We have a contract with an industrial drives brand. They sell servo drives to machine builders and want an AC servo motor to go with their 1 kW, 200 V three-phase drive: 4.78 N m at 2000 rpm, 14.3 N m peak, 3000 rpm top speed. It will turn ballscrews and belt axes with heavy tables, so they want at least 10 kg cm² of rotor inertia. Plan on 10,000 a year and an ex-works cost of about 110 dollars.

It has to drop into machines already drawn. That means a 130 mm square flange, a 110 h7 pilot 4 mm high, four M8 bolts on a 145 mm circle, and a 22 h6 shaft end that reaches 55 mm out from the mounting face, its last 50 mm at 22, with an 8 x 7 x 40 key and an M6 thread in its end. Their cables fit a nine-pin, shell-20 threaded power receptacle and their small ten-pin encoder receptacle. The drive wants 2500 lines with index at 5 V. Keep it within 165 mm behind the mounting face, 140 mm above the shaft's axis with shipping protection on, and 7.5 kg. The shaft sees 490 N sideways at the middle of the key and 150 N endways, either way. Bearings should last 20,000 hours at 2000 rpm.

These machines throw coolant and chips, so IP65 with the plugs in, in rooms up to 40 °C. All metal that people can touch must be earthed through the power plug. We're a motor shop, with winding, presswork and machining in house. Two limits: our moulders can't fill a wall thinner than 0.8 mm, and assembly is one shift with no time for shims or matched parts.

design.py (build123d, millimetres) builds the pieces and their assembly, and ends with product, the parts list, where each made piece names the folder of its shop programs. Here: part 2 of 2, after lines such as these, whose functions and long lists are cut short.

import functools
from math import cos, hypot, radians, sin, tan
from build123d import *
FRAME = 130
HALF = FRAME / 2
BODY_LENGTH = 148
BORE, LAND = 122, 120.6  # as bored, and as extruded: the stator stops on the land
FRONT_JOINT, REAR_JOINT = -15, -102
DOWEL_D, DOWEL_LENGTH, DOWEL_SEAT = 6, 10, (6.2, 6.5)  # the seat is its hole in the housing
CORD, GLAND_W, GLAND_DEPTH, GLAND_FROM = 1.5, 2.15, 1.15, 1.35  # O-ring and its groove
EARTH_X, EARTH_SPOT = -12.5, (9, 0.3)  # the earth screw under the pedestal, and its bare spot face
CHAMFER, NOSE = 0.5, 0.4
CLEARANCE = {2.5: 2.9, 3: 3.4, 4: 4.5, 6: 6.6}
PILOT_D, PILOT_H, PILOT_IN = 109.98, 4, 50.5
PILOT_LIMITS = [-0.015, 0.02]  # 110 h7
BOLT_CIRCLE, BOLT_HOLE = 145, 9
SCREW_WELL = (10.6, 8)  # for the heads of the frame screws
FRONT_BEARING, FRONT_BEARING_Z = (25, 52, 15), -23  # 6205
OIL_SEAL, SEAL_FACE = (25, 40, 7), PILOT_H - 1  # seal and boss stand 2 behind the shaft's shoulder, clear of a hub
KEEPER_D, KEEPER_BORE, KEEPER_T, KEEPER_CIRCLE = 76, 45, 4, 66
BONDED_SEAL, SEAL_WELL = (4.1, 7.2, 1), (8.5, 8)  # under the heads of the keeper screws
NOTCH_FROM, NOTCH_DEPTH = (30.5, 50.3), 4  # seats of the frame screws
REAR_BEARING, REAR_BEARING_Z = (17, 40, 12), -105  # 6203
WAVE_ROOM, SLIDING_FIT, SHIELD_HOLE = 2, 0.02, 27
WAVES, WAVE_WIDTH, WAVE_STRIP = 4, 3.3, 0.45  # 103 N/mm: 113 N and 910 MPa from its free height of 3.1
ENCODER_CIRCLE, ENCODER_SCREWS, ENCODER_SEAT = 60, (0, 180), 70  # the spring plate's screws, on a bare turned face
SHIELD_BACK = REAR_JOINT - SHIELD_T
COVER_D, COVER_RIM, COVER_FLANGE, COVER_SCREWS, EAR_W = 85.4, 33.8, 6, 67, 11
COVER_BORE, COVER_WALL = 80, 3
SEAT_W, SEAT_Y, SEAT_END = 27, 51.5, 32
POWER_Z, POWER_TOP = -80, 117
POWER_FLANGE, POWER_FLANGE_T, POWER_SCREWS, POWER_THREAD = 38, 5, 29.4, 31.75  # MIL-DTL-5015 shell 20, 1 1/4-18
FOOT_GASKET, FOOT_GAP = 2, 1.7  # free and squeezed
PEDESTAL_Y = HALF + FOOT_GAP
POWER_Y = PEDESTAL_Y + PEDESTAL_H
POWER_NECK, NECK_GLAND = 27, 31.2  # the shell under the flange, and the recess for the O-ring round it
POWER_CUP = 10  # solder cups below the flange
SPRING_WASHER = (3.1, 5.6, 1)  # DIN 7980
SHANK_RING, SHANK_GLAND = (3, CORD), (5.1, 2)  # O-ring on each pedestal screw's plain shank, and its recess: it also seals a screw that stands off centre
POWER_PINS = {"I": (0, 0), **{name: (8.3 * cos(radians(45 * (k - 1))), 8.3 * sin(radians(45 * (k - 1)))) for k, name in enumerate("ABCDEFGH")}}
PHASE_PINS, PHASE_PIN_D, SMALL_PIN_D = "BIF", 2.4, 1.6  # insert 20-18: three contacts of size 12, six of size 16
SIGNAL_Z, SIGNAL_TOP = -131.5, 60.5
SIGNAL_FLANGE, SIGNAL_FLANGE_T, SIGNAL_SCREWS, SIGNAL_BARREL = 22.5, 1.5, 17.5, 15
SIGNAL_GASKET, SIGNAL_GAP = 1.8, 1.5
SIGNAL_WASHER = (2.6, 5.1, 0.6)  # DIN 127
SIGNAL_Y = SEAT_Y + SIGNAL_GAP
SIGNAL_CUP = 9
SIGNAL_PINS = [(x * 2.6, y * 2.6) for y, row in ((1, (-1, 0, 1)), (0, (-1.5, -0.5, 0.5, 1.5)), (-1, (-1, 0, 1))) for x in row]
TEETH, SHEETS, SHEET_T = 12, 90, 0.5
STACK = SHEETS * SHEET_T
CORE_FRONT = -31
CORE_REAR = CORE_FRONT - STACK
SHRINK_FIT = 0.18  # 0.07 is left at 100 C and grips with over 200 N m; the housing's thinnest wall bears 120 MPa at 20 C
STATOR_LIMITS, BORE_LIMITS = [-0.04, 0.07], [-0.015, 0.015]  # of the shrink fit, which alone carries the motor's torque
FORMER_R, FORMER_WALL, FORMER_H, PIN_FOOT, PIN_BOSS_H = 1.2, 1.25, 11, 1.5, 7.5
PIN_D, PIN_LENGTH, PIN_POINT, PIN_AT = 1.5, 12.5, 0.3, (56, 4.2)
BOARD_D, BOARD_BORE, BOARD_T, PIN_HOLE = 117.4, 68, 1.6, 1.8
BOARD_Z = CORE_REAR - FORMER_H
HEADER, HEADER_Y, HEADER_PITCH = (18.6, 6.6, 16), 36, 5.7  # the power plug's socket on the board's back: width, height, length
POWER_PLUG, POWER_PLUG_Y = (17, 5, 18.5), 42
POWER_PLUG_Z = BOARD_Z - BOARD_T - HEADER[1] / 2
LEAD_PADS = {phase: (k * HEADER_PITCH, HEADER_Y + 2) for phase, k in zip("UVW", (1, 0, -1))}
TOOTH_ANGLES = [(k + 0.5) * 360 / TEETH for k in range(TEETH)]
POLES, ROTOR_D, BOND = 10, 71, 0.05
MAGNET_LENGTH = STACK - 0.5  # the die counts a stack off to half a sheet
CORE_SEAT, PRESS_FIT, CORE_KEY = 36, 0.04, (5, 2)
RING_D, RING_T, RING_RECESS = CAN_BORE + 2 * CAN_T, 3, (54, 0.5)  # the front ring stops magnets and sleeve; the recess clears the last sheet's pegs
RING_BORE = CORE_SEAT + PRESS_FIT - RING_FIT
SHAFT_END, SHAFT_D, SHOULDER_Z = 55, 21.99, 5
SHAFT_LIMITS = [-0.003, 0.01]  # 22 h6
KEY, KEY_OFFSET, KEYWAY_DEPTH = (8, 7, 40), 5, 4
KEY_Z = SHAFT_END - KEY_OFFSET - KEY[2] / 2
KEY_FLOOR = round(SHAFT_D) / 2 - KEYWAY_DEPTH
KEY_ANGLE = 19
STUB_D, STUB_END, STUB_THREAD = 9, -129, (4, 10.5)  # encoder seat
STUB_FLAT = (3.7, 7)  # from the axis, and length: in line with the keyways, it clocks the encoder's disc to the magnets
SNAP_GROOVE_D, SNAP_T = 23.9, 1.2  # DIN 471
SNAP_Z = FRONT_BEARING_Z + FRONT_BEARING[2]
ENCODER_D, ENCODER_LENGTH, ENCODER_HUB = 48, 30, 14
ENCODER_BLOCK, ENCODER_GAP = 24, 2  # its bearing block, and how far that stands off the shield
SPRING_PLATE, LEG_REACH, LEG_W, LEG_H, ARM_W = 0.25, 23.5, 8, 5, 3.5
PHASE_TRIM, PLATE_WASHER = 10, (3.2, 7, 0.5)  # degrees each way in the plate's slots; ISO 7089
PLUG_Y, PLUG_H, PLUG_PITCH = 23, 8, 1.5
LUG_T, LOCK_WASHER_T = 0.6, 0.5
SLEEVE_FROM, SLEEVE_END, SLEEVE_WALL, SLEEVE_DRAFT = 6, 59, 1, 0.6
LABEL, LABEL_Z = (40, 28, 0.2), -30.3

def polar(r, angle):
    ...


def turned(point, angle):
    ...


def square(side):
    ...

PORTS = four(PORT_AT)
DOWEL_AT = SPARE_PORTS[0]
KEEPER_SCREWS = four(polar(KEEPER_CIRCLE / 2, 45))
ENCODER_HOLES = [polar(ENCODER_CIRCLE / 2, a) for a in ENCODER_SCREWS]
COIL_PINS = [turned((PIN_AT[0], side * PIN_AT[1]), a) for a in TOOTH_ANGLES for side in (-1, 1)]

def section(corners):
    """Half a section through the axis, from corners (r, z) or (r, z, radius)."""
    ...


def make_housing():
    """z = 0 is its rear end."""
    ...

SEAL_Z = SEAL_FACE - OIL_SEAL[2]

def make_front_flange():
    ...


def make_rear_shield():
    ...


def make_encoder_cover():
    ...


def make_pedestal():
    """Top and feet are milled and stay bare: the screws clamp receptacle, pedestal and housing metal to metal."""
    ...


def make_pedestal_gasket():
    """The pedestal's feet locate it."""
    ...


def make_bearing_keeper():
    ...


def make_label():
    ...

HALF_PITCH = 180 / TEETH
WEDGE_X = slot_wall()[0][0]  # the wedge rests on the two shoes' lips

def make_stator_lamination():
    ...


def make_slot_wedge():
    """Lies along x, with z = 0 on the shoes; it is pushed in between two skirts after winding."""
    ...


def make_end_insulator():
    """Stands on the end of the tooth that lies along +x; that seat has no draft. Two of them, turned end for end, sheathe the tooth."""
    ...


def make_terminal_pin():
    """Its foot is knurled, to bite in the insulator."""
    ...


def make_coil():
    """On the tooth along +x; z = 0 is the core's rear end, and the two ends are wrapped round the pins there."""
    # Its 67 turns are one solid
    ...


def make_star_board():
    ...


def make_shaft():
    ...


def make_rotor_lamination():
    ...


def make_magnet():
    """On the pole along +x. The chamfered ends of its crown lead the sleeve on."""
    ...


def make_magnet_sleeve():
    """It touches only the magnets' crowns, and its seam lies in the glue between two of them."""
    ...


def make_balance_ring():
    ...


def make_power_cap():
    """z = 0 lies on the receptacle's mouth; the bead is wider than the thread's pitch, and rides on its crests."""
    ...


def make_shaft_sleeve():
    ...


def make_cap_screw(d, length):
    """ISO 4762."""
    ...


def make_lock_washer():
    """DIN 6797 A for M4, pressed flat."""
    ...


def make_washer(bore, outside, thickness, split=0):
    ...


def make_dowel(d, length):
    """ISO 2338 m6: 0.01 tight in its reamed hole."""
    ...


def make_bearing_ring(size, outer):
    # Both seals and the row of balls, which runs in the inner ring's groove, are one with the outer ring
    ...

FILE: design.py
def make_oil_seal():
    # Main lip toward the bearing, dust lip outside; drawn as fitted, without its garter spring and steel case
    land, r, width = OIL_SEAL[0] / 2, OIL_SEAL[1] / 2, OIL_SEAL[2]
    with BuildPart() as seal:
        revolve(section([(r - 1.6, 0), (r - 0.5, 0), (r, 0.8), (r, width), (land + 1.5, width), (land, width - 1.6), (land + 1, width - 2.4), (land - 0.3, 1.8),
                         (land + 0.8, 0.7), (land + 3, 0.7), (land + 3, 2.8), (land + 2.2, 3.6), (land + 2.6, width - 1.6), (r - 1.6, width - 1.6)]))
    return seal.part


def make_o_ring(bore, cord):
    with BuildPart() as ring:
        Torus((bore + cord) / 2, cord / 2)
    return ring.part


def make_snap_ring():
    r = SNAP_GROOVE_D / 2
    with BuildPart() as ring:
        with BuildSketch():
            with Locations((0, -0.6)):
                Circle(r + 2.4)
            with Locations((-3, r + 1.9), (3, r + 1.9)):
                Circle(2.2)
                Circle(1, mode=Mode.SUBTRACT)
            Circle(r, mode=Mode.SUBTRACT)
            Rectangle(2, 2 * r, align=(Align.CENTER, Align.MIN), mode=Mode.SUBTRACT)
        extrude(amount=SNAP_T)
    return ring.part


def make_wave_washer():
    # Drawn only 0.2 into what it presses on, each way
    outside, swing = REAR_BEARING[1] / 2 - 0.2, (WAVE_ROOM + 0.4 - WAVE_STRIP) / 2
    rims = [Edge.make_spline([Vector(*polar(r, a), (WAVE_ROOM - WAVE_STRIP) / 2 + swing * cos(radians(WAVES * a))) for a in range(0, 360, 9)], periodic=True)
            for r in (outside - WAVE_WIDTH, outside)]
    with BuildPart() as washer:
        add(Solid.extrude(Face.make_surface_from_curves(*rims), (0, 0, WAVE_STRIP)))
    return washer.part


def make_key():
    with BuildPart() as key:
        with BuildSketch():
            SlotOverall(KEY[2], KEY[0], rotation=90)
        extrude(amount=KEY[1])
        chamfer(key.edges().group_by(Axis.Z)[-1], 0.3)
    return key.part


DISC_Z, HUB_WALL = -16, 3
CASE_FRONT = -2 * LEG_H
RIVET_D, RIVETS = 1.6, [(x, side * (LEG_REACH - 2.7)) for x in (-2, 2) for side in (-1, 1)]


def make_encoder_case():
    """Bearing block, read head, board and lid. It rides on its hub, and only the spring plate touches the shield."""
    r, hub, block, plug = ENCODER_D / 2, ENCODER_HUB / 2 + 0.05, ENCODER_BLOCK / 2, SIGNAL_Z - SHIELD_BACK
    floor, board = CASE_FRONT - 2, DISC_Z - 4
    with BuildPart() as case:
        revolve(section([(hub, -ENCODER_GAP), (block, -ENCODER_GAP), (block, CASE_FRONT), (r, CASE_FRONT), (r, -ENCODER_LENGTH, 1), (5, -ENCODER_LENGTH), (5, 1 - ENCODER_LENGTH),
                         (r - 1, 1 - ENCODER_LENGTH), (r - 1, board - 1.5), (hub + 1, board - 1.5), (hub + 1, board), (r - 1, board), (r - 1, floor), (hub, floor)]))
        with Locations((0, 0, CASE_FRONT)), Locations(*RIVETS):
            Cylinder(RIVET_D / 2, SPRING_PLATE, align=(Align.CENTER, Align.CENTER, Align.MIN))
            with Locations((0, 0, SPRING_PLATE)):
                Cylinder(0.9 * RIVET_D, 0.8, align=(Align.CENTER, Align.CENTER, Align.MIN))
        with Locations((0, -18.5, DISC_Z - 0.5)):
            Box(9, 9.6, 7.2)
            with Locations((0, 2, 0)):
                Box(9, 9, 1.6, mode=Mode.SUBTRACT)
        with Locations((0, PLUG_Y + 1, plug)):
            Box(17, 6, 6)
        add(plug_body(0.1), mode=Mode.SUBTRACT)
    return case.part


def make_encoder_spring_plate():
    """A frame that floats between two legs to the shield and two to the case, at right angles to them.
    The legs bend with run-out and the frame with end play, 0.5 each way; against turning it is stiff."""
    t, radius = SPRING_PLATE, ENCODER_CIRCLE / 2
    with BuildPart() as plate:
        with BuildSketch(Plane.XY.offset(-LEG_H)):
            Polygon(*[turned((LEG_REACH, side * LEG_W / 2), 90 * k) for k in range(4) for side in (-1, 1)], align=None)
            offset(amount=-ARM_W, kind=Kind.INTERSECTION, mode=Mode.SUBTRACT)
        extrude(amount=t)
        for turn, z in ((0, -LEG_H), (90, CASE_FRONT)):
            with Locations((0, 0, z)), PolarLocations(LEG_REACH, 2, turn):
                Box(t, LEG_W, LEG_H, align=(Align.MAX, Align.CENTER, Align.MIN))
        # Tabs, riveted to the case
        with BuildSketch(Plane.XY.offset(CASE_FRONT)):
            with PolarLocations(LEG_REACH, 2, 90):
                Rectangle(5, LEG_W, align=(Align.MAX, Align.CENTER))
            with Locations(*RIVETS):
                Circle(RIVET_D / 2, mode=Mode.SUBTRACT)
        extrude(amount=t)
        # Feet, with arc slots for phasing
        with BuildSketch():
            with PolarLocations(LEG_REACH - t, 2):
                RectangleRounded(12, 20, 1, align=(Align.MIN, Align.CENTER))
            Circle(radius + 4, mode=Mode.INTERSECT)
            for a in ENCODER_SCREWS:
                SlotArc(Edge.make_three_point_arc(*[polar(radius, a + k * PHASE_TRIM) for k in (-1, 0, 1)]), CLEARANCE[3], mode=Mode.SUBTRACT)
        extrude(amount=-t)
    return plate.part


def make_encoder_hub():
    """Hollow shaft with the glass disc, whose index is set to the flat in its bore."""
    end, r, mouth, (flat, length) = STUB_END - SHIELD_BACK, ENCODER_HUB / 2, -ENCODER_GAP, STUB_FLAT
    with BuildPart() as hub:
        revolve(section([(STUB_D / 2 + 0.4, mouth), (r, mouth), (r, DISC_Z + 2), (10, DISC_Z + 2), (10, DISC_Z), (20, DISC_Z), (20, DISC_Z - 1), (r, DISC_Z - 1), (r, end - HUB_WALL),
                         (CLEARANCE[4] / 2, end - HUB_WALL), (CLEARANCE[4] / 2, end), (STUB_D / 2, end), (STUB_D / 2, mouth - 0.4)]))
        with Locations((0, flat + 0.02, end)):
            Box(STUB_D - 2, 1, length - 1, align=(Align.CENTER, Align.MIN, Align.MIN))
    return hub.part


def plug_body(play):
    """Nine ways, with a key on one side."""
    with BuildPart() as plug:
        with BuildSketch(Plane((0, PLUG_Y, SIGNAL_Z - SHIELD_BACK), x_dir=(1, 0, 0), z_dir=(0, 1, 0))):
            Rectangle(9 * PLUG_PITCH + 1 + play, 3.4 + play)
            with Locations((3, 1.7)):
                Rectangle(2 + play, 1.2 + play)
        extrude(amount=PLUG_H)
    return plug.part


def make_encoder_plug():
    return plug_body(0)


def power_plug_body(play):
    """Three ways, pointing down; two cut corners let it in one way only."""
    width, height, length = POWER_PLUG
    with BuildPart() as plug:
        with BuildSketch(Plane((0, POWER_PLUG_Y, -HEADER[1] / 2), x_dir=(1, 0, 0), z_dir=(0, 1, 0))) as face:
            Rectangle(width + play, height + play)
            chamfer(face.vertices().group_by(Axis.Y)[-1], 1.5)
        extrude(amount=length)
    return plug.part


def make_plug_contact(bored=True):
    """A crimp socket, along y at x = 0; its band locks it in the plug."""
    r, length = 1.3, POWER_PLUG[2]
    with BuildPart() as contact:
        with Locations(Plane((0, POWER_PLUG_Y, -HEADER[1] / 2), z_dir=(0, 1, 0))):
            Cylinder(r, length, align=(Align.CENTER, Align.CENTER, Align.MIN))
            with Locations((0, 0, length - 6)):
                add(collar(2 * r))
            if bored:
                Cylinder(PIN_D / 2, length / 2, align=(Align.CENTER, Align.CENTER, Align.MIN), mode=Mode.SUBTRACT)
    return contact.part


def make_power_plug():
    with BuildPart() as plug:
        add(power_plug_body(0))
        chamfer(plug.edges().group_by(Axis.Y)[0], CHAMFER)
        with Locations(*[(x, 0) for x, _ in LEAD_PADS.values()]):
            add(make_plug_contact(bored=False), mode=Mode.SUBTRACT)
    return plug.part


def make_header_pin():
    """At x = 0: from the board's front, round a corner and up into the plug."""
    y, z = LEAD_PADS["V"][1], -HEADER[1] / 2
    with BuildPart() as pin:
        with BuildLine(Plane.YZ):
            FilletPolyline((y, BOARD_T + 1.2), (y, z), (HEADER_Y + HEADER[2] - 2, z), radius=PIN_D)
        with BuildSketch(Plane((0, y, BOARD_T + 1.2))):
            Circle(PIN_D / 2)
        sweep()
    return pin.part


def make_power_header():
    """z = 0 is the board's back; its mouth faces the housing's window."""
    width, height, length = HEADER
    with BuildPart() as header:
        with Locations((0, HEADER_Y, 0)):
            Box(width, length, height, align=(Align.CENTER, Align.MIN, Align.MAX))
        add(power_plug_body(0.1), mode=Mode.SUBTRACT)
        with Locations(*[(x, 0) for x, _ in LEAD_PADS.values()]):
            add(make_header_pin(), mode=Mode.SUBTRACT)
    return header.part


def make_ring_terminal(screw, barrel):
    """The barrel points along +x and ends 3 screw diameters from the hole."""
    with BuildPart() as lug:
        with BuildSketch():
            Circle(screw)
            Rectangle(2 * screw, barrel, align=(Align.MIN, Align.CENTER))
            Circle(screw / 2 + 0.15, mode=Mode.SUBTRACT)
        extrude(amount=LUG_T)
        with Locations((2.25 * screw, 0, barrel / 2)):
            Cylinder(barrel / 2 - 0.05, 1.5 * screw, rotation=(0, 90, 0))
    return lug.part


def receptacle_flange(side, radius, screws, hole, bore):
    with BuildSketch() as flange:
        RectangleRounded(side, side, radius)
        Circle(bore / 2, mode=Mode.SUBTRACT)
        with Locations(*square(screws)):
            Circle(hole / 2, mode=Mode.SUBTRACT)
    return flange.sketch


def collar(d):
    """The band that holds an insert in its shell, or a contact in its insert."""
    with BuildPart() as band:
        with Locations((0, 0, -2)):
            Cylinder(d / 2 + 0.3, 2)
    return band.part


def make_power_shell():
    """z = 0 is the underside of the flange."""
    top, r = POWER_TOP - POWER_Y, POWER_THREAD / 2
    with BuildPart() as shell:
        extrude(receptacle_flange(POWER_FLANGE, 3.2, POWER_SCREWS, 3.2, 25), POWER_FLANGE_T)
        chamfer([edge for face in shell.faces().filter_by(Axis.Z) for edge in face.outer_wire().edges()], 0.3)
        revolve(section([(12, -6), (POWER_NECK / 2, -6), (POWER_NECK / 2, 1), (r - 0.6, 1), (r - 0.6, 7.5), (r, 8.1), (r, top - 0.6), (r - 0.6, top), (13.6, top), (13.6, 9), (12, 9)]))
        add(collar(24), mode=Mode.SUBTRACT)
        with Locations((0, -13.4, top - 1)):
            Box(2, 1.6, top - 10, align=(Align.CENTER, Align.CENTER, Align.MAX))
    return shell.part


def make_insert(d, z0, z1, *contacts):
    """contacts: (diameter, places)."""
    with BuildPart() as insert:
        with BuildSketch(Plane.XY.offset(z0)):
            Circle(d / 2)
        extrude(amount=z1 - z0)
        add(collar(d))
        for pin_d, places in contacts:
            with Locations(*places):
                Hole(pin_d / 2)
                add(collar(pin_d), mode=Mode.SUBTRACT)
    return insert.part


def make_contact(d, cup, tip):
    with BuildPart() as contact:
        revolve(section([(0, -cup), (0.65 * d, -cup), (0.65 * d, 3 - cup), (d / 2, 3.5 - cup), (d / 2, tip, 0.4 * d), (0, tip)]))
        add(collar(d))
    return contact.part


def make_signal_shell():
    top, r = SIGNAL_TOP - SIGNAL_Y, SIGNAL_BARREL / 2
    with BuildPart() as shell:
        extrude(receptacle_flange(SIGNAL_FLANGE, 2.2, SIGNAL_SCREWS, 2.7, 12), SIGNAL_FLANGE_T)
        revolve(section([(5.6, -5), (6.5, -5), (6.5, 0.5), (r, 0.5), (r, top - 0.4), (r - 0.4, top), (6.2, top), (6.2, 1), (5.6, 1)]))
        add(collar(11.2), mode=Mode.SUBTRACT)
        with Locations((0, -6.1, top - 0.5)):
            Box(1.4, 1, top - 1.5, align=(Align.CENTER, Align.CENTER, Align.MAX))
    return shell.part


def make_signal_gasket():
    with BuildPart() as gasket:
        extrude(receptacle_flange(SIGNAL_FLANGE, 2.2, SIGNAL_SCREWS, 2.7, 13.2), SIGNAL_GASKET)
    return gasket.part


def make_dust_cap():
    """z = 0 lies on the receptacle's mouth. The tether loops down to the gasket on -x; a finger tab stands opposite."""
    top, foot, edge, strap = 3, SEAT_Y + SIGNAL_GAP / 2 - SIGNAL_TOP, -SIGNAL_FLANGE / 2, 0.9
    r = (top - 0.15 - strap / 2 - foot) / 2
    with BuildPart() as cap:
        revolve(section([(0, 0), (SIGNAL_BARREL / 2 - 0.35, 0), (SIGNAL_BARREL / 2 - 0.35, -3.7), (SIGNAL_BARREL / 2, -4.3), (8.4, -4.3), (8.6, top - 1.3), (9.4, top - 1.3), (9.4, top, 0.4), (0, top)]))
        with BuildSketch(Plane.XZ):
            with Locations((edge, foot + r)):
                Circle(r + strap / 2)
                Circle(r - strap / 2, mode=Mode.SUBTRACT)
                Rectangle(2 * r, 3 * r, align=(Align.MIN, Align.CENTER), mode=Mode.SUBTRACT)
            with Locations((edge, foot + 2 * r)):
                Rectangle(3, strap, align=(Align.MIN, Align.CENTER))
        extrude(amount=1.4, both=True)
        with BuildSketch(Plane.XY.offset(top - 0.5)):
            Rectangle(18, 2.8)
        extrude(amount=0.7)
        with BuildSketch(Plane.XY.offset(top - 1.15)), Locations((10.5, 0)):
            SlotOverall(8, 4)
        extrude(amount=1)
    return cap.part


if __name__ == "__main__":
    MOTOR = Plane((0, 0, HALF), x_dir=(0, 1, 0), z_dir=(1, 0, 0)).location
    FORWARD, BACK, UP, DOWN = (1, 0, 0), (-1, 0, 0), (0, 0, 1), (0, 0, -1)

    def at(z, place=(0, 0), turn=0):
        """On the motor's axis or beside it, facing forward."""
        return MOTOR * Pos(*place, z) * Rot(Z=turn)

    def behind(z, place=(0, 0), turn=0):
        return at(z, place, turn) * Rot(X=180)

    def on_top(y, z, place=(0, 0)):
        """Facing up; its +y points to the rear."""
        return MOTOR * Pos(0, y, z) * Rot(X=-90) * Pos(*place)

    def rotor(z, turn=0):
        return at(z, turn=KEY_ANGLE + turn)

    stator_lamination, rotor_lamination = make_stator_lamination(), make_rotor_lamination()
    insulator, coil, pin, magnet = make_end_insulator(), make_coil(), make_terminal_pin(), make_magnet()
    balance_ring, dowel, frame_o_ring = make_balance_ring(), make_dowel(DOWEL_D, DOWEL_LENGTH), make_o_ring(BORE - 2 * CORD, CORD)
    frame_screw, keeper_screw, cover_screw = make_cap_screw(6, 20), make_cap_screw(4, 20), make_cap_screw(4, 12)
    power_screw, signal_screw, plate_screw = make_cap_screw(3, 40), make_cap_screw(2.5, 8), make_cap_screw(3, 6)
    bonded_seal, spring_washer, shank_ring = make_washer(*BONDED_SEAL), make_washer(*SPRING_WASHER, split=0.4), make_o_ring(*SHANK_RING)
    signal_washer, plate_washer, wedge = make_washer(*SIGNAL_WASHER, split=0.3), make_washer(*PLATE_WASHER), make_slot_wedge()
    phase_contact, small_contact, signal_contact = make_contact(PHASE_PIN_D, POWER_CUP, 20), make_contact(SMALL_PIN_D, POWER_CUP, 20), make_contact(1, SIGNAL_CUP, 6)
    phase_pins, small_pins = ([place for name, place in POWER_PINS.items() if (name in PHASE_PINS) == large] for large in (True, False))
    header_pin, plug_contact = make_header_pin(), make_plug_contact()
    gland = GLAND_FROM + GLAND_W / 2
    EARTH_Y, EARTH_TURN = HALF - EARTH_SPOT[1], -60

    assembly = Compound(children=[
        at(REAR_JOINT) * make_housing(),  # Housing-1
        at(0) * make_front_flange(),  # Front flange-1
        at(REAR_JOINT) * make_rear_shield(),  # Rear shield-1
        at(SHIELD_BACK) * make_encoder_cover(),  # Encoder cover-1
        on_top(PEDESTAL_Y, POWER_Z) * make_pedestal(),  # Pedestal-1
        on_top(HALF - (FOOT_GASKET - FOOT_GAP) / 2, POWER_Z) * make_pedestal_gasket(),  # Pedestal gasket-1
        on_top(HALF, LABEL_Z) * make_label(),  # Rating label-1
        at(FRONT_BEARING_Z - KEEPER_T) * make_bearing_keeper(),  # Bearing keeper-1
        *[at(CORE_REAR + k * SHEET_T) * stator_lamination for k in range(SHEETS)],  # Stator lamination
        *[at(CORE_REAR + STACK / 2, turn=a - HALF_PITCH) * Pos(X=WEDGE_X) * Rot(Y=90) * wedge for a in TOOTH_ANGLES],  # Slot wedge
        *[place * insulator for a in TOOTH_ANGLES for place in (at(CORE_FRONT, turn=a), behind(CORE_REAR, turn=a))],  # End insulator
        *[behind(CORE_REAR, turn=a) * coil for a in TOOTH_ANGLES],  # Coil
        *[behind(CORE_REAR - PIN_FOOT, p) * pin for p in COIL_PINS],  # Terminal pin
        at(BOARD_Z - BOARD_T) * make_star_board(),  # Star board-1
        at(BOARD_Z - BOARD_T) * make_power_header(),  # Power header-1
        at(BOARD_Z - BOARD_T) * make_power_plug(),  # Power plug-1
        *[at(BOARD_Z - BOARD_T, (x, 0)) * header_pin for x, _ in LEAD_PADS.values()],  # Header pin
        *[at(BOARD_Z - BOARD_T, (x, 0)) * plug_contact for x, _ in LEAD_PADS.values()],  # Plug contact
        rotor(0) * make_shaft(),  # Shaft-1
        *[rotor(CORE_FRONT - (k + 1) * SHEET_T) * rotor_lamination for k in range(SHEETS)],  # Rotor lamination
        *[rotor(CORE_FRONT - MAGNET_LENGTH, (k + 0.5) * 360 / POLES) * magnet for k in range(POLES)],  # Magnet
        rotor(CORE_FRONT - MAGNET_LENGTH) * make_magnet_sleeve(),  # Magnet sleeve-1
        *[rotor(z) * balance_ring for z in (CORE_FRONT, CORE_REAR - RING_T)],  # Balance ring
        rotor(KEY_Z) * Pos(Y=KEY_FLOOR) * Rot(X=-90) * make_key(),  # Key-1
        rotor(SNAP_Z) * make_snap_ring(),  # Snap ring-1
        at(FRONT_BEARING_Z) * make_bearing_ring(FRONT_BEARING, False),  # Front bearing inner ring-1
        at(FRONT_BEARING_Z) * make_bearing_ring(FRONT_BEARING, True),  # Front bearing outer ring-1
        at(REAR_BEARING_Z) * make_bearing_ring(REAR_BEARING, False),  # Rear bearing inner ring-1
        at(REAR_BEARING_Z) * make_bearing_ring(REAR_BEARING, True),  # Rear bearing outer ring-1
        at(REAR_BEARING_Z - WAVE_ROOM) * make_wave_washer(),  # Wave washer-1
        at(SEAL_Z) * make_oil_seal(),  # Oil seal-1
        *[at(z) * frame_o_ring for z in (FRONT_JOINT - gland, REAR_JOINT + gland)],  # Frame O-ring
        at(SHIELD_BACK - gland) * make_o_ring(COVER_BORE - 2 * CORD, CORD),  # Cover O-ring-1
        *[at(z - DOWEL_LENGTH / 2, DOWEL_AT) * dowel for z in (FRONT_JOINT, REAR_JOINT)],  # Dowel
        *[at(-SCREW_WELL[1], p) * frame_screw for p in PORTS],  # Frame screw
        *[behind(SHIELD_BACK + NOTCH_DEPTH, p) * frame_screw for p in PORTS],  # Frame screw
        *[at(-SEAL_WELL[1], p) * bonded_seal for p in KEEPER_SCREWS],  # Bonded seal
        *[at(BONDED_SEAL[2] - SEAL_WELL[1], p) * keeper_screw for p in KEEPER_SCREWS],  # Keeper screw
        *[behind(SHIELD_BACK - COVER_FLANGE, p) * cover_screw for p in square(COVER_SCREWS)],  # Cover screw
        on_top(EARTH_Y, POWER_Z, (EARTH_X, 0)) * make_lock_washer(),  # Earth lock washer-1
        on_top(EARTH_Y + LOCK_WASHER_T, POWER_Z, (EARTH_X, 0)) * Rot(Z=EARTH_TURN) * make_ring_terminal(4, 4),  # Earth terminal-1
        on_top(EARTH_Y + LOCK_WASHER_T + LUG_T, POWER_Z, (EARTH_X, 0)) * make_cap_screw(4, 6),  # Earth screw-1
        at(SHIELD_BACK, turn=180) * make_encoder_case(),  # Encoder case-1
        at(SHIELD_BACK) * make_encoder_spring_plate(),  # Encoder spring plate-1
        rotor(SHIELD_BACK) * make_encoder_hub(),  # Encoder hub-1
        at(SHIELD_BACK, turn=180) * make_encoder_plug(),  # Encoder plug-1
        behind(STUB_END - HUB_WALL) * make_cap_screw(4, 12),  # Hub screw-1
        *[behind(SHIELD_BACK - SPRING_PLATE, p) * plate_washer for p in ENCODER_HOLES],  # Encoder washer

        *[behind(SHIELD_BACK - SPRING_PLATE - PLATE_WASHER[2], p) * plate_screw for p in ENCODER_HOLES],  # Encoder screw
        on_top(POWER_Y - GLAND_DEPTH / 2, POWER_Z) * make_o_ring(POWER_NECK, CORD),  # Power O-ring-1
        on_top(POWER_Y, POWER_Z) * make_power_shell(),  # Power receptacle-1
        on_top(POWER_Y, POWER_Z) * make_insert(24, -6, 9, (PHASE_PIN_D, phase_pins), (SMALL_PIN_D, small_pins)),  # Power insert-1
        *[on_top(POWER_Y, POWER_Z, p) * phase_contact for p in phase_pins],  # Phase contact
        *[on_top(POWER_Y, POWER_Z, p) * small_contact for p in small_pins],  # Small contact
        *[on_top(POWER_Y - SHANK_GLAND[1] / 2, POWER_Z, p) * shank_ring for p in square(POWER_SCREWS)],  # Screw O-ring
        *[on_top(POWER_Y + POWER_FLANGE_T, POWER_Z, p) * spring_washer for p in square(POWER_SCREWS)],  # Spring washer
        *[on_top(POWER_Y + POWER_FLANGE_T + SPRING_WASHER[2], POWER_Z, p) * power_screw for p in square(POWER_SCREWS)],  # Pedestal screw
        on_top(SIGNAL_Y - (SIGNAL_GASKET + SIGNAL_GAP) / 2, SIGNAL_Z) * make_signal_gasket(),  # Signal gasket-1
        on_top(SIGNAL_Y, SIGNAL_Z) * make_signal_shell(),  # Signal receptacle-1
        on_top(SIGNAL_Y, SIGNAL_Z) * make_insert(11.2, -5, 1, (1, SIGNAL_PINS)),  # Signal insert-1
        *[on_top(SIGNAL_Y, SIGNAL_Z, p) * signal_contact for p in SIGNAL_PINS],  # Signal contact
        *[on_top(SIGNAL_Y + SIGNAL_FLANGE_T, SIGNAL_Z, p) * signal_washer for p in square(SIGNAL_SCREWS)],  # Small spring washer
        *[on_top(SIGNAL_Y + SIGNAL_FLANGE_T + SIGNAL_WASHER[2], SIGNAL_Z, p) * signal_screw for p in square(SIGNAL_SCREWS)],  # Receptacle screw
        on_top(SIGNAL_TOP, SIGNAL_Z) * make_dust_cap(),  # Dust cap-1
        on_top(POWER_TOP, POWER_Z) * make_power_cap(),  # Power cap-1
        rotor(SLEEVE_FROM) * make_shaft_sleeve(),  # Shaft sleeve-1
    ])

    def made(folder, material, finish, **more):
        return {"folder": folder, "material": material, "finish": finish, **more}

    def bought(name, material, finish, **more):
        return {"bought": name, "material": material, "finish": finish, **more}

    def screw(size, finish="blackened steel"):
        # The blackened ones are bought with a thread-locking patch, which isn't drawn
        return {"bought": f"ISO4762 {size}", "finish": finish}

    def copies(name, count):
        return [f"{name}-{k + 1}" for k in range(count)]

    def point(x, y, z):
        """From the motor's frame to the product's."""
        return [z, x, y + HALF]

    def lead(d, colour, *stations):
        return {"d": d, "finish": f"{colour} plastic", "through": [["frame", point(*p), [way[2], way[0], way[1]]] for p, way in stations]}

    def cup(pin_at, y, z):
        return (pin_at[0], y, z - pin_at[1]), (0, 1, 0)

    def in_pedestal(x, y, rearward, way):
        return (x, y, POWER_Z - rearward), (way[0], way[1], -way[2])

    BEND, CUP_Y = 6, POWER_Y - POWER_CUP

    def phase_lead(phase, pin_name, lane, colour):
        """From the plug in an S up the pedestal, which can stand aside while plug and earth screw go in."""
        x, rearward, top, pin_at = LEAD_PADS[phase][0], POWER_Z - POWER_PLUG_Z, POWER_PLUG_Y + POWER_PLUG[2], POWER_PINS[pin_name]
        low, high = top + BEND, CUP_Y - BEND + 0.5
        return lead(2, colour, in_pedestal(x, top, rearward, (0, 1, 0)), in_pedestal(x, low, rearward - BEND, (0, 0, -1)), in_pedestal(lane, low, -BEND, (0, 0, -1)),
                    in_pedestal((lane + pin_at[0]) / 2, (low + high) / 2, -2 * BEND, (pin_at[0] - lane, 8, 0)), in_pedestal(pin_at[0], high, -BEND, (0, 0, 1)), cup(pin_at, CUP_Y, POWER_Z))

    def earth_lead(pin_name, side, front, beside, rear, rise):
        """Round the front of the phase leads, back along the housing and up: it has more slack than they have, and would part last."""
        (x, rearward), (across, along) = turned((12, side), EARTH_TURN), polar(1, EARTH_TURN)
        return lead(2, "green", in_pedestal(EARTH_X + x, EARTH_Y + LOCK_WASHER_T + 2, rearward, (across, 0, along)), in_pedestal(*front, (1, 0, 0)), in_pedestal(*beside, (0, 0, 1)),
                    in_pedestal(*rear, (-0.2, 0, 1)), in_pedestal(*rise, (-0.2, 1, 0)), cup(POWER_PINS[pin_name], CUP_Y, POWER_Z))

    def signal_tail(z, pin_number):
        """Half round the encoder: the cover comes off far enough to reach the plug."""
        pin_at = SIGNAL_PINS[pin_number - 1]
        return [*[((*polar(r, a), z), (*polar(1, a + 90), 0)) for r, a in ((35, -40), (33, 10), (31, 55))],
                ((pin_at[0] + 5, 32 + pin_at[0] / 2, z), (-1, 0.6, 0)), cup(pin_at, SIGNAL_Y - SIGNAL_CUP, SIGNAL_Z)]

    def signal_lead(way, pin_number, colour):
        x, y, z = (5 - way) * PLUG_PITCH, -PLUG_Y - PLUG_H, SIGNAL_Z + (way - 5) * 1.05
        return lead(0.9, colour, ((x, y, SIGNAL_Z), (0, -1, 0)), ((x + 4.5, y - 4.5, z), (1, 0, 0)), *signal_tail(z, pin_number))

    def put(names, way, travel, **more):
        return {"put": [names] if isinstance(names, str) else names, "from": list(way), "travel": travel, **more}

    def captive(screws, washers, way, travel):
        """Screws that come with their washers on them."""
        sets = [{"group": f"{name} set", "steps": [{"put": [name]}, put(washer, [-v for v in way], travel)]} for name, washer in zip(screws, washers)]
        return [step for group in sets for step in (group, put("@" + group["group"], way, travel))]

    PAINT, YELLOW = "#202127 paint", "#d9d11f plastic"
    POWER_UNIT = "MS3102A20-18P receptacle, 500 V, 3 pins of 23 A and 6 of 13 A"
    SIGNAL_UNIT = "CM10-R10P receptacle, 10 pins, with gasket and tethered dust cap"
    ENCODER_UNIT = "incremental encoder, 48 mm, 2500 lines, reduced wire, 5 V 0.2 A, D-bore hub, slotted spring plate"
    HEADER_UNIT = "keyed right-angle board header, 3 pins, 5.7 mm pitch, 23 A 600 V"
    PLUG_UNIT = "keyed crimp plug, 3 ways, 5.7 mm pitch, 23 A 600 V"
    stator_sheets, rotor_sheets = copies("Stator lamination", SHEETS), copies("Rotor lamination", SHEETS)
    insulators, coils = copies("End insulator", 2 * TEETH), copies("Coil", TEETH)
    wedges, header_pins, plug_contacts = copies("Slot wedge", TEETH), copies("Header pin", 3), copies("Plug contact", 3)
    pins, magnets, frame_screws = copies("Terminal pin", 2 * TEETH), copies("Magnet", POLES), copies("Frame screw", 8)
    power_unit = ["Power receptacle-1", "Power insert-1", *copies("Phase contact", len(phase_pins)), *copies("Small contact", len(small_pins))]
    signal_unit = ["Signal receptacle-1", "Signal insert-1", *copies("Signal contact", len(SIGNAL_PINS))]

    product = {
        "name": "AC servo motor, 130 mm flange, 1 kW",
        "yearly": 10000,
        "pieces": {
            "Housing": made("housing", "aluminium 6063-T6", PAINT),
            "Front flange": made("front_flange", "aluminium A380", PAINT),
            "Rear shield": made("rear_shield", "aluminium A380", PAINT),
            "Encoder cover": made("encoder_cover", "aluminium A380", PAINT),
            "Pedestal": made("pedestal", "aluminium A380", PAINT),
            "Pedestal gasket": made("pedestal_gasket", "rubber NBR", "black rubber"),
            "Rating label": made("rating_label", "PET", "#c4ccd8 plastic"),
            "Bearing keeper": made("bearing_keeper", "structural steel S355", "zinc steel"),
            "Stator lamination": made("stator_lamination", "electrical steel M400-50A", "steel"),
            "Slot wedge": made("slot_wedge", "PPS-GF40", "#d8c9a3 plastic"),
            "End insulator": made("end_insulator", "PPS-GF40", "#d8c9a3 plastic"),
            "Terminal pin": made("terminal_pin", "brass C260", "tin"),
            "Star board": made("star_board", "FR4", "green"),
            "Shaft": made("shaft", "steel C45", "steel"),
            "Rotor lamination": made("rotor_lamination", "electrical steel M400-50A", "steel"),
            "Magnet sleeve": made("magnet_sleeve", "stainless steel 304", "stainless steel"),
            "Balance ring": made("balance_ring", "aluminium 6061-T6", "aluminium"),
            "Power cap": made("power_cap", "LDPE", YELLOW, flexible=True),  # only its skirt springs
            "Shaft sleeve": made("shaft_sleeve", "LDPE", YELLOW, flexible=True),
            "Coil": bought("enamelled copper winding wire 0.71 mm, class F, 67 turns", "copper", "copper", grams=33),
            "Magnet": bought("NdFeB N42SH crowned arc magnet, nickel plated", "NdFeB", "nickel", grams=20),
            "Key": bought("parallel key DIN 6885 A 8x7x40", "steel C45", "steel"),
            "Snap ring": bought("retaining ring DIN 471 25x1.2", "spring steel", "blackened steel", flexible=True),
            "Front bearing inner ring": {"bought": "BEARING 6205", "grams": 35},
            "Front bearing outer ring": {"bought": "BEARING 6205", "grams": 93},
            "Rear bearing inner ring": {"bought": "BEARING 6203", "grams": 17},
            "Rear bearing outer ring": {"bought": "BEARING 6203", "grams": 48},
            "Wave washer": bought("bearing preload wave washer 33 x 39.6 x 0.45, 4 waves, 3.1 high, 113 N at 2", "spring steel", "blackened steel", flexible=True),
            "Oil seal": bought("radial shaft seal TC 25x40x7 NBR", "rubber NBR", "black rubber", grams=9),
            "Frame O-ring": {"bought": "ORING 119x1.5", "material": "rubber NBR"},
            "Cover O-ring": {"bought": "ORING 77x1.5", "material": "rubber NBR"},
            "Power O-ring": {"bought": "ORING 27x1.5", "material": "rubber NBR"},
            "Screw O-ring": {"bought": "ORING 3x1.5", "material": "rubber NBR"},
            "Bonded seal": bought("bonded seal 4.1 x 7.2 x 1, steel with an NBR lip", "steel", "zinc steel"),  # drawn without its lip
            "Spring washer": bought("spring lock washer DIN 7980 3, captive on its screw", "spring steel", "blackened steel"),
            "Small spring washer": bought("spring lock washer DIN 127 B 2.5, captive on its screw", "spring steel", "blackened steel"),
            "Dowel": {"bought": "ISO2338 6x10"},
            "Frame screw": screw("M6x20"),
            "Keeper screw": screw("M4x20"),
            "Cover screw": screw("M4x12"),
            "Earth screw": screw("M4x6", "zinc steel"),  # bright, with no patch
            "Earth lock washer": bought("toothed lock washer DIN 6797 A 4.3, captive on its screw", "spring steel", "zinc steel"),
            "Hub screw": screw("M4x12"),
            "Encoder screw": screw("M3x6"),
            "Pedestal screw": screw("M3x40"),
            "Receptacle screw": screw("M2.5x8"),
            "Earth terminal": bought("crimp ring terminal M4, 4 mm2", "copper", "tin"),
            "Power header": bought(HEADER_UNIT, "PA6-GF30 V0", "black plastic", grams=1.5),
            "Header pin": bought(HEADER_UNIT, "brass", "tin", grams=0.3),
            "Power plug": bought(PLUG_UNIT, "PA6-GF30 V0", "black plastic", grams=1.7),
            "Plug contact": bought(PLUG_UNIT, "brass", "tin", grams=0.7),
            "Encoder case": bought(ENCODER_UNIT, "aluminium", "aluminium", grams=70),
            "Encoder spring plate": bought(ENCODER_UNIT, "stainless spring steel 301", "stainless steel"),
            "Encoder washer": {"bought": "ISO7089 M3"},  # captive on its screw
            "Encoder hub": bought(ENCODER_UNIT, "stainless steel 304", "stainless steel", grams=20),
            "Encoder plug": bought("keyed crimp plug, 9 ways, 1.5 mm pitch", "PA6", "white plastic", grams=1),
            "Power receptacle": bought(POWER_UNIT, "aluminium", "#2b2e2c paint", grams=24),
            "Power insert": bought(POWER_UNIT, "bakelite", "black plastic", grams=9),
            "Phase contact": bought(POWER_UNIT, "brass", "silver", grams=1.2),
            "Small contact": bought(POWER_UNIT, "brass", "silver", grams=0.6),
            "Signal gasket": bought(SIGNAL_UNIT, "rubber NBR", "black rubber"),
            "Signal receptacle": bought(SIGNAL_UNIT, "zinc", "nickel", grams=8),
            "Signal insert": bought(SIGNAL_UNIT, "PBT-GF30 V0", "black plastic", grams=1),
            "Signal contact": bought(SIGNAL_UNIT, "brass", "gold", grams=0.1),
            "Dust cap": bought(SIGNAL_UNIT, "rubber NBR", "black rubber"),
        },
        "tolerances": {
            # The fits of aluminium on steel, which must still grip when hot
            "Housing": {"features": [{"at": [BORE / 2, 0, CORE_REAR + STACK / 2 - REAR_JOINT], "size": BORE_LIMITS}]},
            "Stator lamination": {"features": [{"at": [(BORE + SHRINK_FIT) / 2, 0, SHEET_T / 2], "size": STATOR_LIMITS}]},
            "Balance ring": {"features": [{"at": [RING_BORE / 2, 0, RING_T / 2], "size": "JS7"}]},
            # The rings' seat, gauged where it is plain, and the faces that the user's machine takes
            "Shaft": {"features": [{"at": [(CORE_SEAT + PRESS_FIT) / 2, 0, CORE_FRONT + RING_T / 2], "size": "js7"}, {"at": [SHAFT_D / 2, 0, KEY_Z], "size": SHAFT_LIMITS}]},
            "Front flange": {"features": [{"at": [PILOT_D / 2, 0, PILOT_H / 2], "size": PILOT_LIMITS}]},
        },
        "bodies": {
            "frame": [],
            "rotor": ["Shaft-1", *rotor_sheets, *magnets, "Magnet sleeve-1", "Balance ring-1", "Balance ring-2", "Key-1", "Snap ring-1",
                      "Front bearing inner ring-1", "Rear bearing inner ring-1", "Encoder hub-1", "Hub screw-1"],
            "sleeve": ["Shaft sleeve-1"],
            "cap": ["Power cap-1"],
        },
        "joins": [
            # The die clinches each sheet to the next by its pegs; the housing is shrunk over them all
            *[[a, b, "crimp"] for sheets in (stator_sheets, rotor_sheets) for a, b in zip(sheets, sheets[1:])],
            *[[sheet, "Housing-1", "press"] for sheet in stator_sheets],
            # Impregnating varnish sets wedges, insulators and coils; a skirt sticks to every sheet, and the one under its saddle is named
            *[[name, stator_sheets[0], "glue"] for name in insulators[1::2]],
            *[[name, stator_sheets[-1], "glue"] for name in insulators[::2]],
            *[[name, other, "glue"] for name, other in zip(wedges, insulators[1::2])],
            *[[name, insulators[2 * k + end], "glue"] for k, name in enumerate(coils) for end in (0, 1)],
            *[[name, insulators[k // 2 * 2 + 1], "press"] for k, name in enumerate(pins)],
            *[[name, other, "solder"] for k, name in enumerate(pins) for other in (coils[k // 2], "Star board-1")],
            *[[name, "Star board-1", "solder"] for name in header_pins],
            *[[name, "Shaft-1", "press"] for name in rotor_sheets + ["Balance ring-1", "Balance ring-2", "Key-1", "Front bearing inner ring-1", "Rear bearing inner ring-1"]],
            # A magnet is glued to every sheet, and one is named
            *[[name, other, "glue"] for name in magnets for other in (rotor_sheets[SHEETS // 2], "Magnet sleeve-1")],
            ["Snap ring-1", "Shaft-1", "snap"],
            ["Oil seal-1", "Front flange-1", "press"],
            ["Dowel-1", "Front flange-1", "press"],
            ["Dowel-2", "Rear shield-1", "press"],
            # Each plug is held by its contacts and a friction lock, which aren't drawn
            ["Encoder plug-1", "Encoder case-1", "press"],
            ["Power plug-1", "Power header-1", "press"],
            ["Rating label-1", "Housing-1", "glue"],
        ],
        "joints": [
            {"name": "shaft", "type": "hinge", "on": "frame", "moves": "rotor", "at": point(0, 0, 0), "axis": list(FORWARD)},
            {"name": "shaft sleeve", "type": "slide", "on": "rotor", "moves": "sleeve", "at": point(0, 0, SHAFT_END), "axis": list(FORWARD), "range": [0, 70], "loose": True,
             "holds_by": ["Shaft sleeve-1", "Shaft-1"]},
            {"name": "power cap", "type": "slide", "on": "frame", "moves": "cap", "at": point(0, POWER_TOP, POWER_Z), "axis": list(UP), "range": [0, 35], "loose": True,
             "holds_by": ["Power cap-1", "Power receptacle-1"]},
        ],
        # 67 turns a coil, two coils in series, warm magnets of 1.2 T: 0.87 N m/A, falling to 0.82 as the teeth saturate, so 5.8 A rated and 17.4 A peak.
        "drives": [{"joint": "shaft", "by": ["Coil-1", "Magnet-1"], "rated": 4.78, "peak": 14.3, "speed": 3000 * 6, "brake": False}],
        "tools": [{"on": "Shaft-1", "at": point(0, 0, KEY_Z), "payload_kg": 50}],
        "stands": False, "mounted": ["Front flange-1"],  # it lies steady on a side, but works only when four M8 bolts hold it to its machine
        # Supply: the servo drive, in its own cabinet, with the breaker, the overcurrent and overload guards, the contactor and the stop circuit.
        # Motor: three-phase PWM, 200 V, 5.8 A rated, 17.4 A peak; power receptacle B = U, I = V, F = W, by 1.5 mm2 leads and a keyed plug to the star board.
        # Earth: pins C and D, by 1.5 mm2 leads to the ring terminal on the housing's spot face; all the frame's pieces meet on bare machined faces.
        # Encoder: 5 V, 0.2 A from the drive on pins 8 and 7, A, B and index pairs on 1 to 6, and its case on pin 10, by nine wires from its plug.
        "cables": [
            phase_lead("U", "B", 8, "red"), phase_lead("V", "I", 2.5, "white"), phase_lead("W", "F", -2.5, "blue"),
            earth_lead("C", -1, (1.5, 69.5, -16), (11.5, 66.5, -6), (10, 66.5, 2), (8, 73, 8.5)),
            earth_lead("D", 1, (0, 67.5, -13), (7.5, 70.5, -5), (2.5, 66.5, 6.5), (1, 73, 13)),
            *[signal_lead(k, k, colour) for k, colour in enumerate(("blue", "brown", "yellow", "orange", "grey", "white", "black", "red"), 1)],
            signal_lead(9, 10, "green"),
        ],
        "order": [
            # Both cores leave their dies as finished stacks, and are handled as one piece each
            *[{"group": name, "steps": [{"put": sheets[:1]}, *[put(sheet, FORWARD, 10) for sheet in sheets[1:]]]}
              for name, sheets in (("stator core", stator_sheets), ("rotor core", rotor_sheets[::-1]))],
            {"group": "stator", "steps": [
                {"put": ["@stator core"]},
                put(insulators[::2], FORWARD, 55),
                put(insulators[1::2], BACK, 65),
                put(pins, BACK, 15),
                {"put": coils, "in_place": "wound"},
                put(wedges, FORWARD, 60),
                put("Star board-1", BACK, 15),
                put(["Power header-1", *header_pins], BACK, 10),
            ]},
            # At 180 C the housing drops over the stator with 0.28 of play. The jig keys the stator by a slot and the housing by its dowel hole
            {"group": "frame", "steps": [{"put": ["Housing-1"]}, put("@stator", BACK, 100)]},
            {"group": "rotor", "steps": [
                {"put": ["Shaft-1"]},
                *[put(name, BACK, 110) for name in ("Balance ring-1", "@rotor core")],
                *[put(name, (0, *polar(1, KEY_ANGLE + (k + 0.5) * 360 / POLES)), 15) for k, name in enumerate(magnets)],
                *[put(name, BACK, 110) for name in ("Magnet sleeve-1", "Balance ring-2")],
                put(["Rear bearing inner ring-1", "Rear bearing outer ring-1"], BACK, 45),
            ]},
            {"group": "shield", "steps": [
                {"put": ["Rear shield-1"]},
                put("Dowel-2", FORWARD, 15),
                put("Frame O-ring-2", FORWARD, 15),
                put("Cover O-ring-1", BACK, 15),
                put("Wave washer-1", FORWARD, 20),
            ]},
            {"put": ["@rotor"]},
            put("Bearing keeper-1", FORWARD, 90),
            put(["Front bearing inner ring-1", "Front bearing outer ring-1"], FORWARD, 85),
            put("Snap ring-1", FORWARD, 70),
            {"group": "flange", "steps": [{"put": ["Front flange-1"]}, put("Dowel-1", BACK, 15), put("Frame O-ring-1", BACK, 15)]},
            put("@flange", FORWARD, 85),
            *captive(copies("Keeper screw", 4), copies("Bonded seal", 4), FORWARD, 35),
            put("@frame", BACK, 120),
            put(frame_screws[:4], FORWARD, 30),
            put("@shield", BACK, 45),
            put(frame_screws[4:], BACK, 30),
            put("Oil seal-1", FORWARD, 65),
            # The receptacle gets its leads, plug and earth terminal on the bench; the toothed washer keeps the terminal on its screw
            {"group": "pedestal", "steps": [
                {"put": ["Pedestal-1"]},
                put("Pedestal gasket-1", DOWN, 10),
                put(["Power O-ring-1", *copies("Screw O-ring", 4)], UP, 10),
                put(power_unit, UP, 25),
            ]},
            {"group": "earth", "steps": [{"put": ["Earth screw-1"]}, put("Earth terminal-1", DOWN, 10), put("Earth lock washer-1", DOWN, 10)]},
            put(["Power plug-1", *plug_contacts], UP, 30),
            put("@earth", UP, 15),
            put("@pedestal", UP, 15),
            *captive(copies("Pedestal screw", 4), copies("Spring washer", 4), UP, 45),
            put(["Encoder case-1", "Encoder spring plate-1", "Encoder hub-1"], BACK, 25),
            put("Hub screw-1", BACK, 25),
            # Phasing: direct current from U to V locks the rotor; the case is turned in its slots to the edge of its U track, and screwed tight
            *captive(copies("Encoder screw", 2), copies("Encoder washer", 2), BACK, 35),
            {"group": "cover", "steps": [
                {"put": ["Encoder cover-1"]},
                put("Signal gasket-1", UP, 20),
                put(signal_unit, UP, 25),
                *captive(copies("Receptacle screw", 4), copies("Small spring washer", 4), UP, 20),
            ]},
            put("Encoder plug-1", DOWN, 10),
            put("@cover", BACK, 40),
            put(copies("Cover screw", 4), BACK, 45),
            put("Key-1", (0, *polar(1, 90 + KEY_ANGLE)), 15),
            put(["Rating label-1", "Dust cap-1", "Power cap-1"], UP, 25),
            put("Shaft sleeve-1", FORWARD, 60),
        ],
        "show": [
            {"move": {"shaft sleeve": 70, "power cap": 35}, "seconds": 1},
            *[{"move": {"shaft": angle}, "seconds": 0.5} for angle in (90, 180, 270)],
            {"move": {"shaft": 1440}, "seconds": 2},
            {"move": {"shaft": 0}, "seconds": 2},
        ],
        "spec": {
            "size": [BODY_LENGTH + SLEEVE_END, FRAME, None],
            "grams": 6500,
            "volts": 200, "watts": 1000, "ip": 65,  # with both plugs mated
            "mates": [["Front flange-1", f"PCD {BOLT_CIRCLE}"], ["Shaft-1", "M6"]],
            "loads": [
                {"joint": "shaft", "newton_metres": 14.3},
                {"on": "Shaft-1", "newtons": 490, "way": list(DOWN), "at": point(0, 0, KEY_Z)},
                {"on": "Shaft-1", "newtons": 150, "way": list(BACK), "at": point(0, 0, SHAFT_END)},
            ],
        },
    }
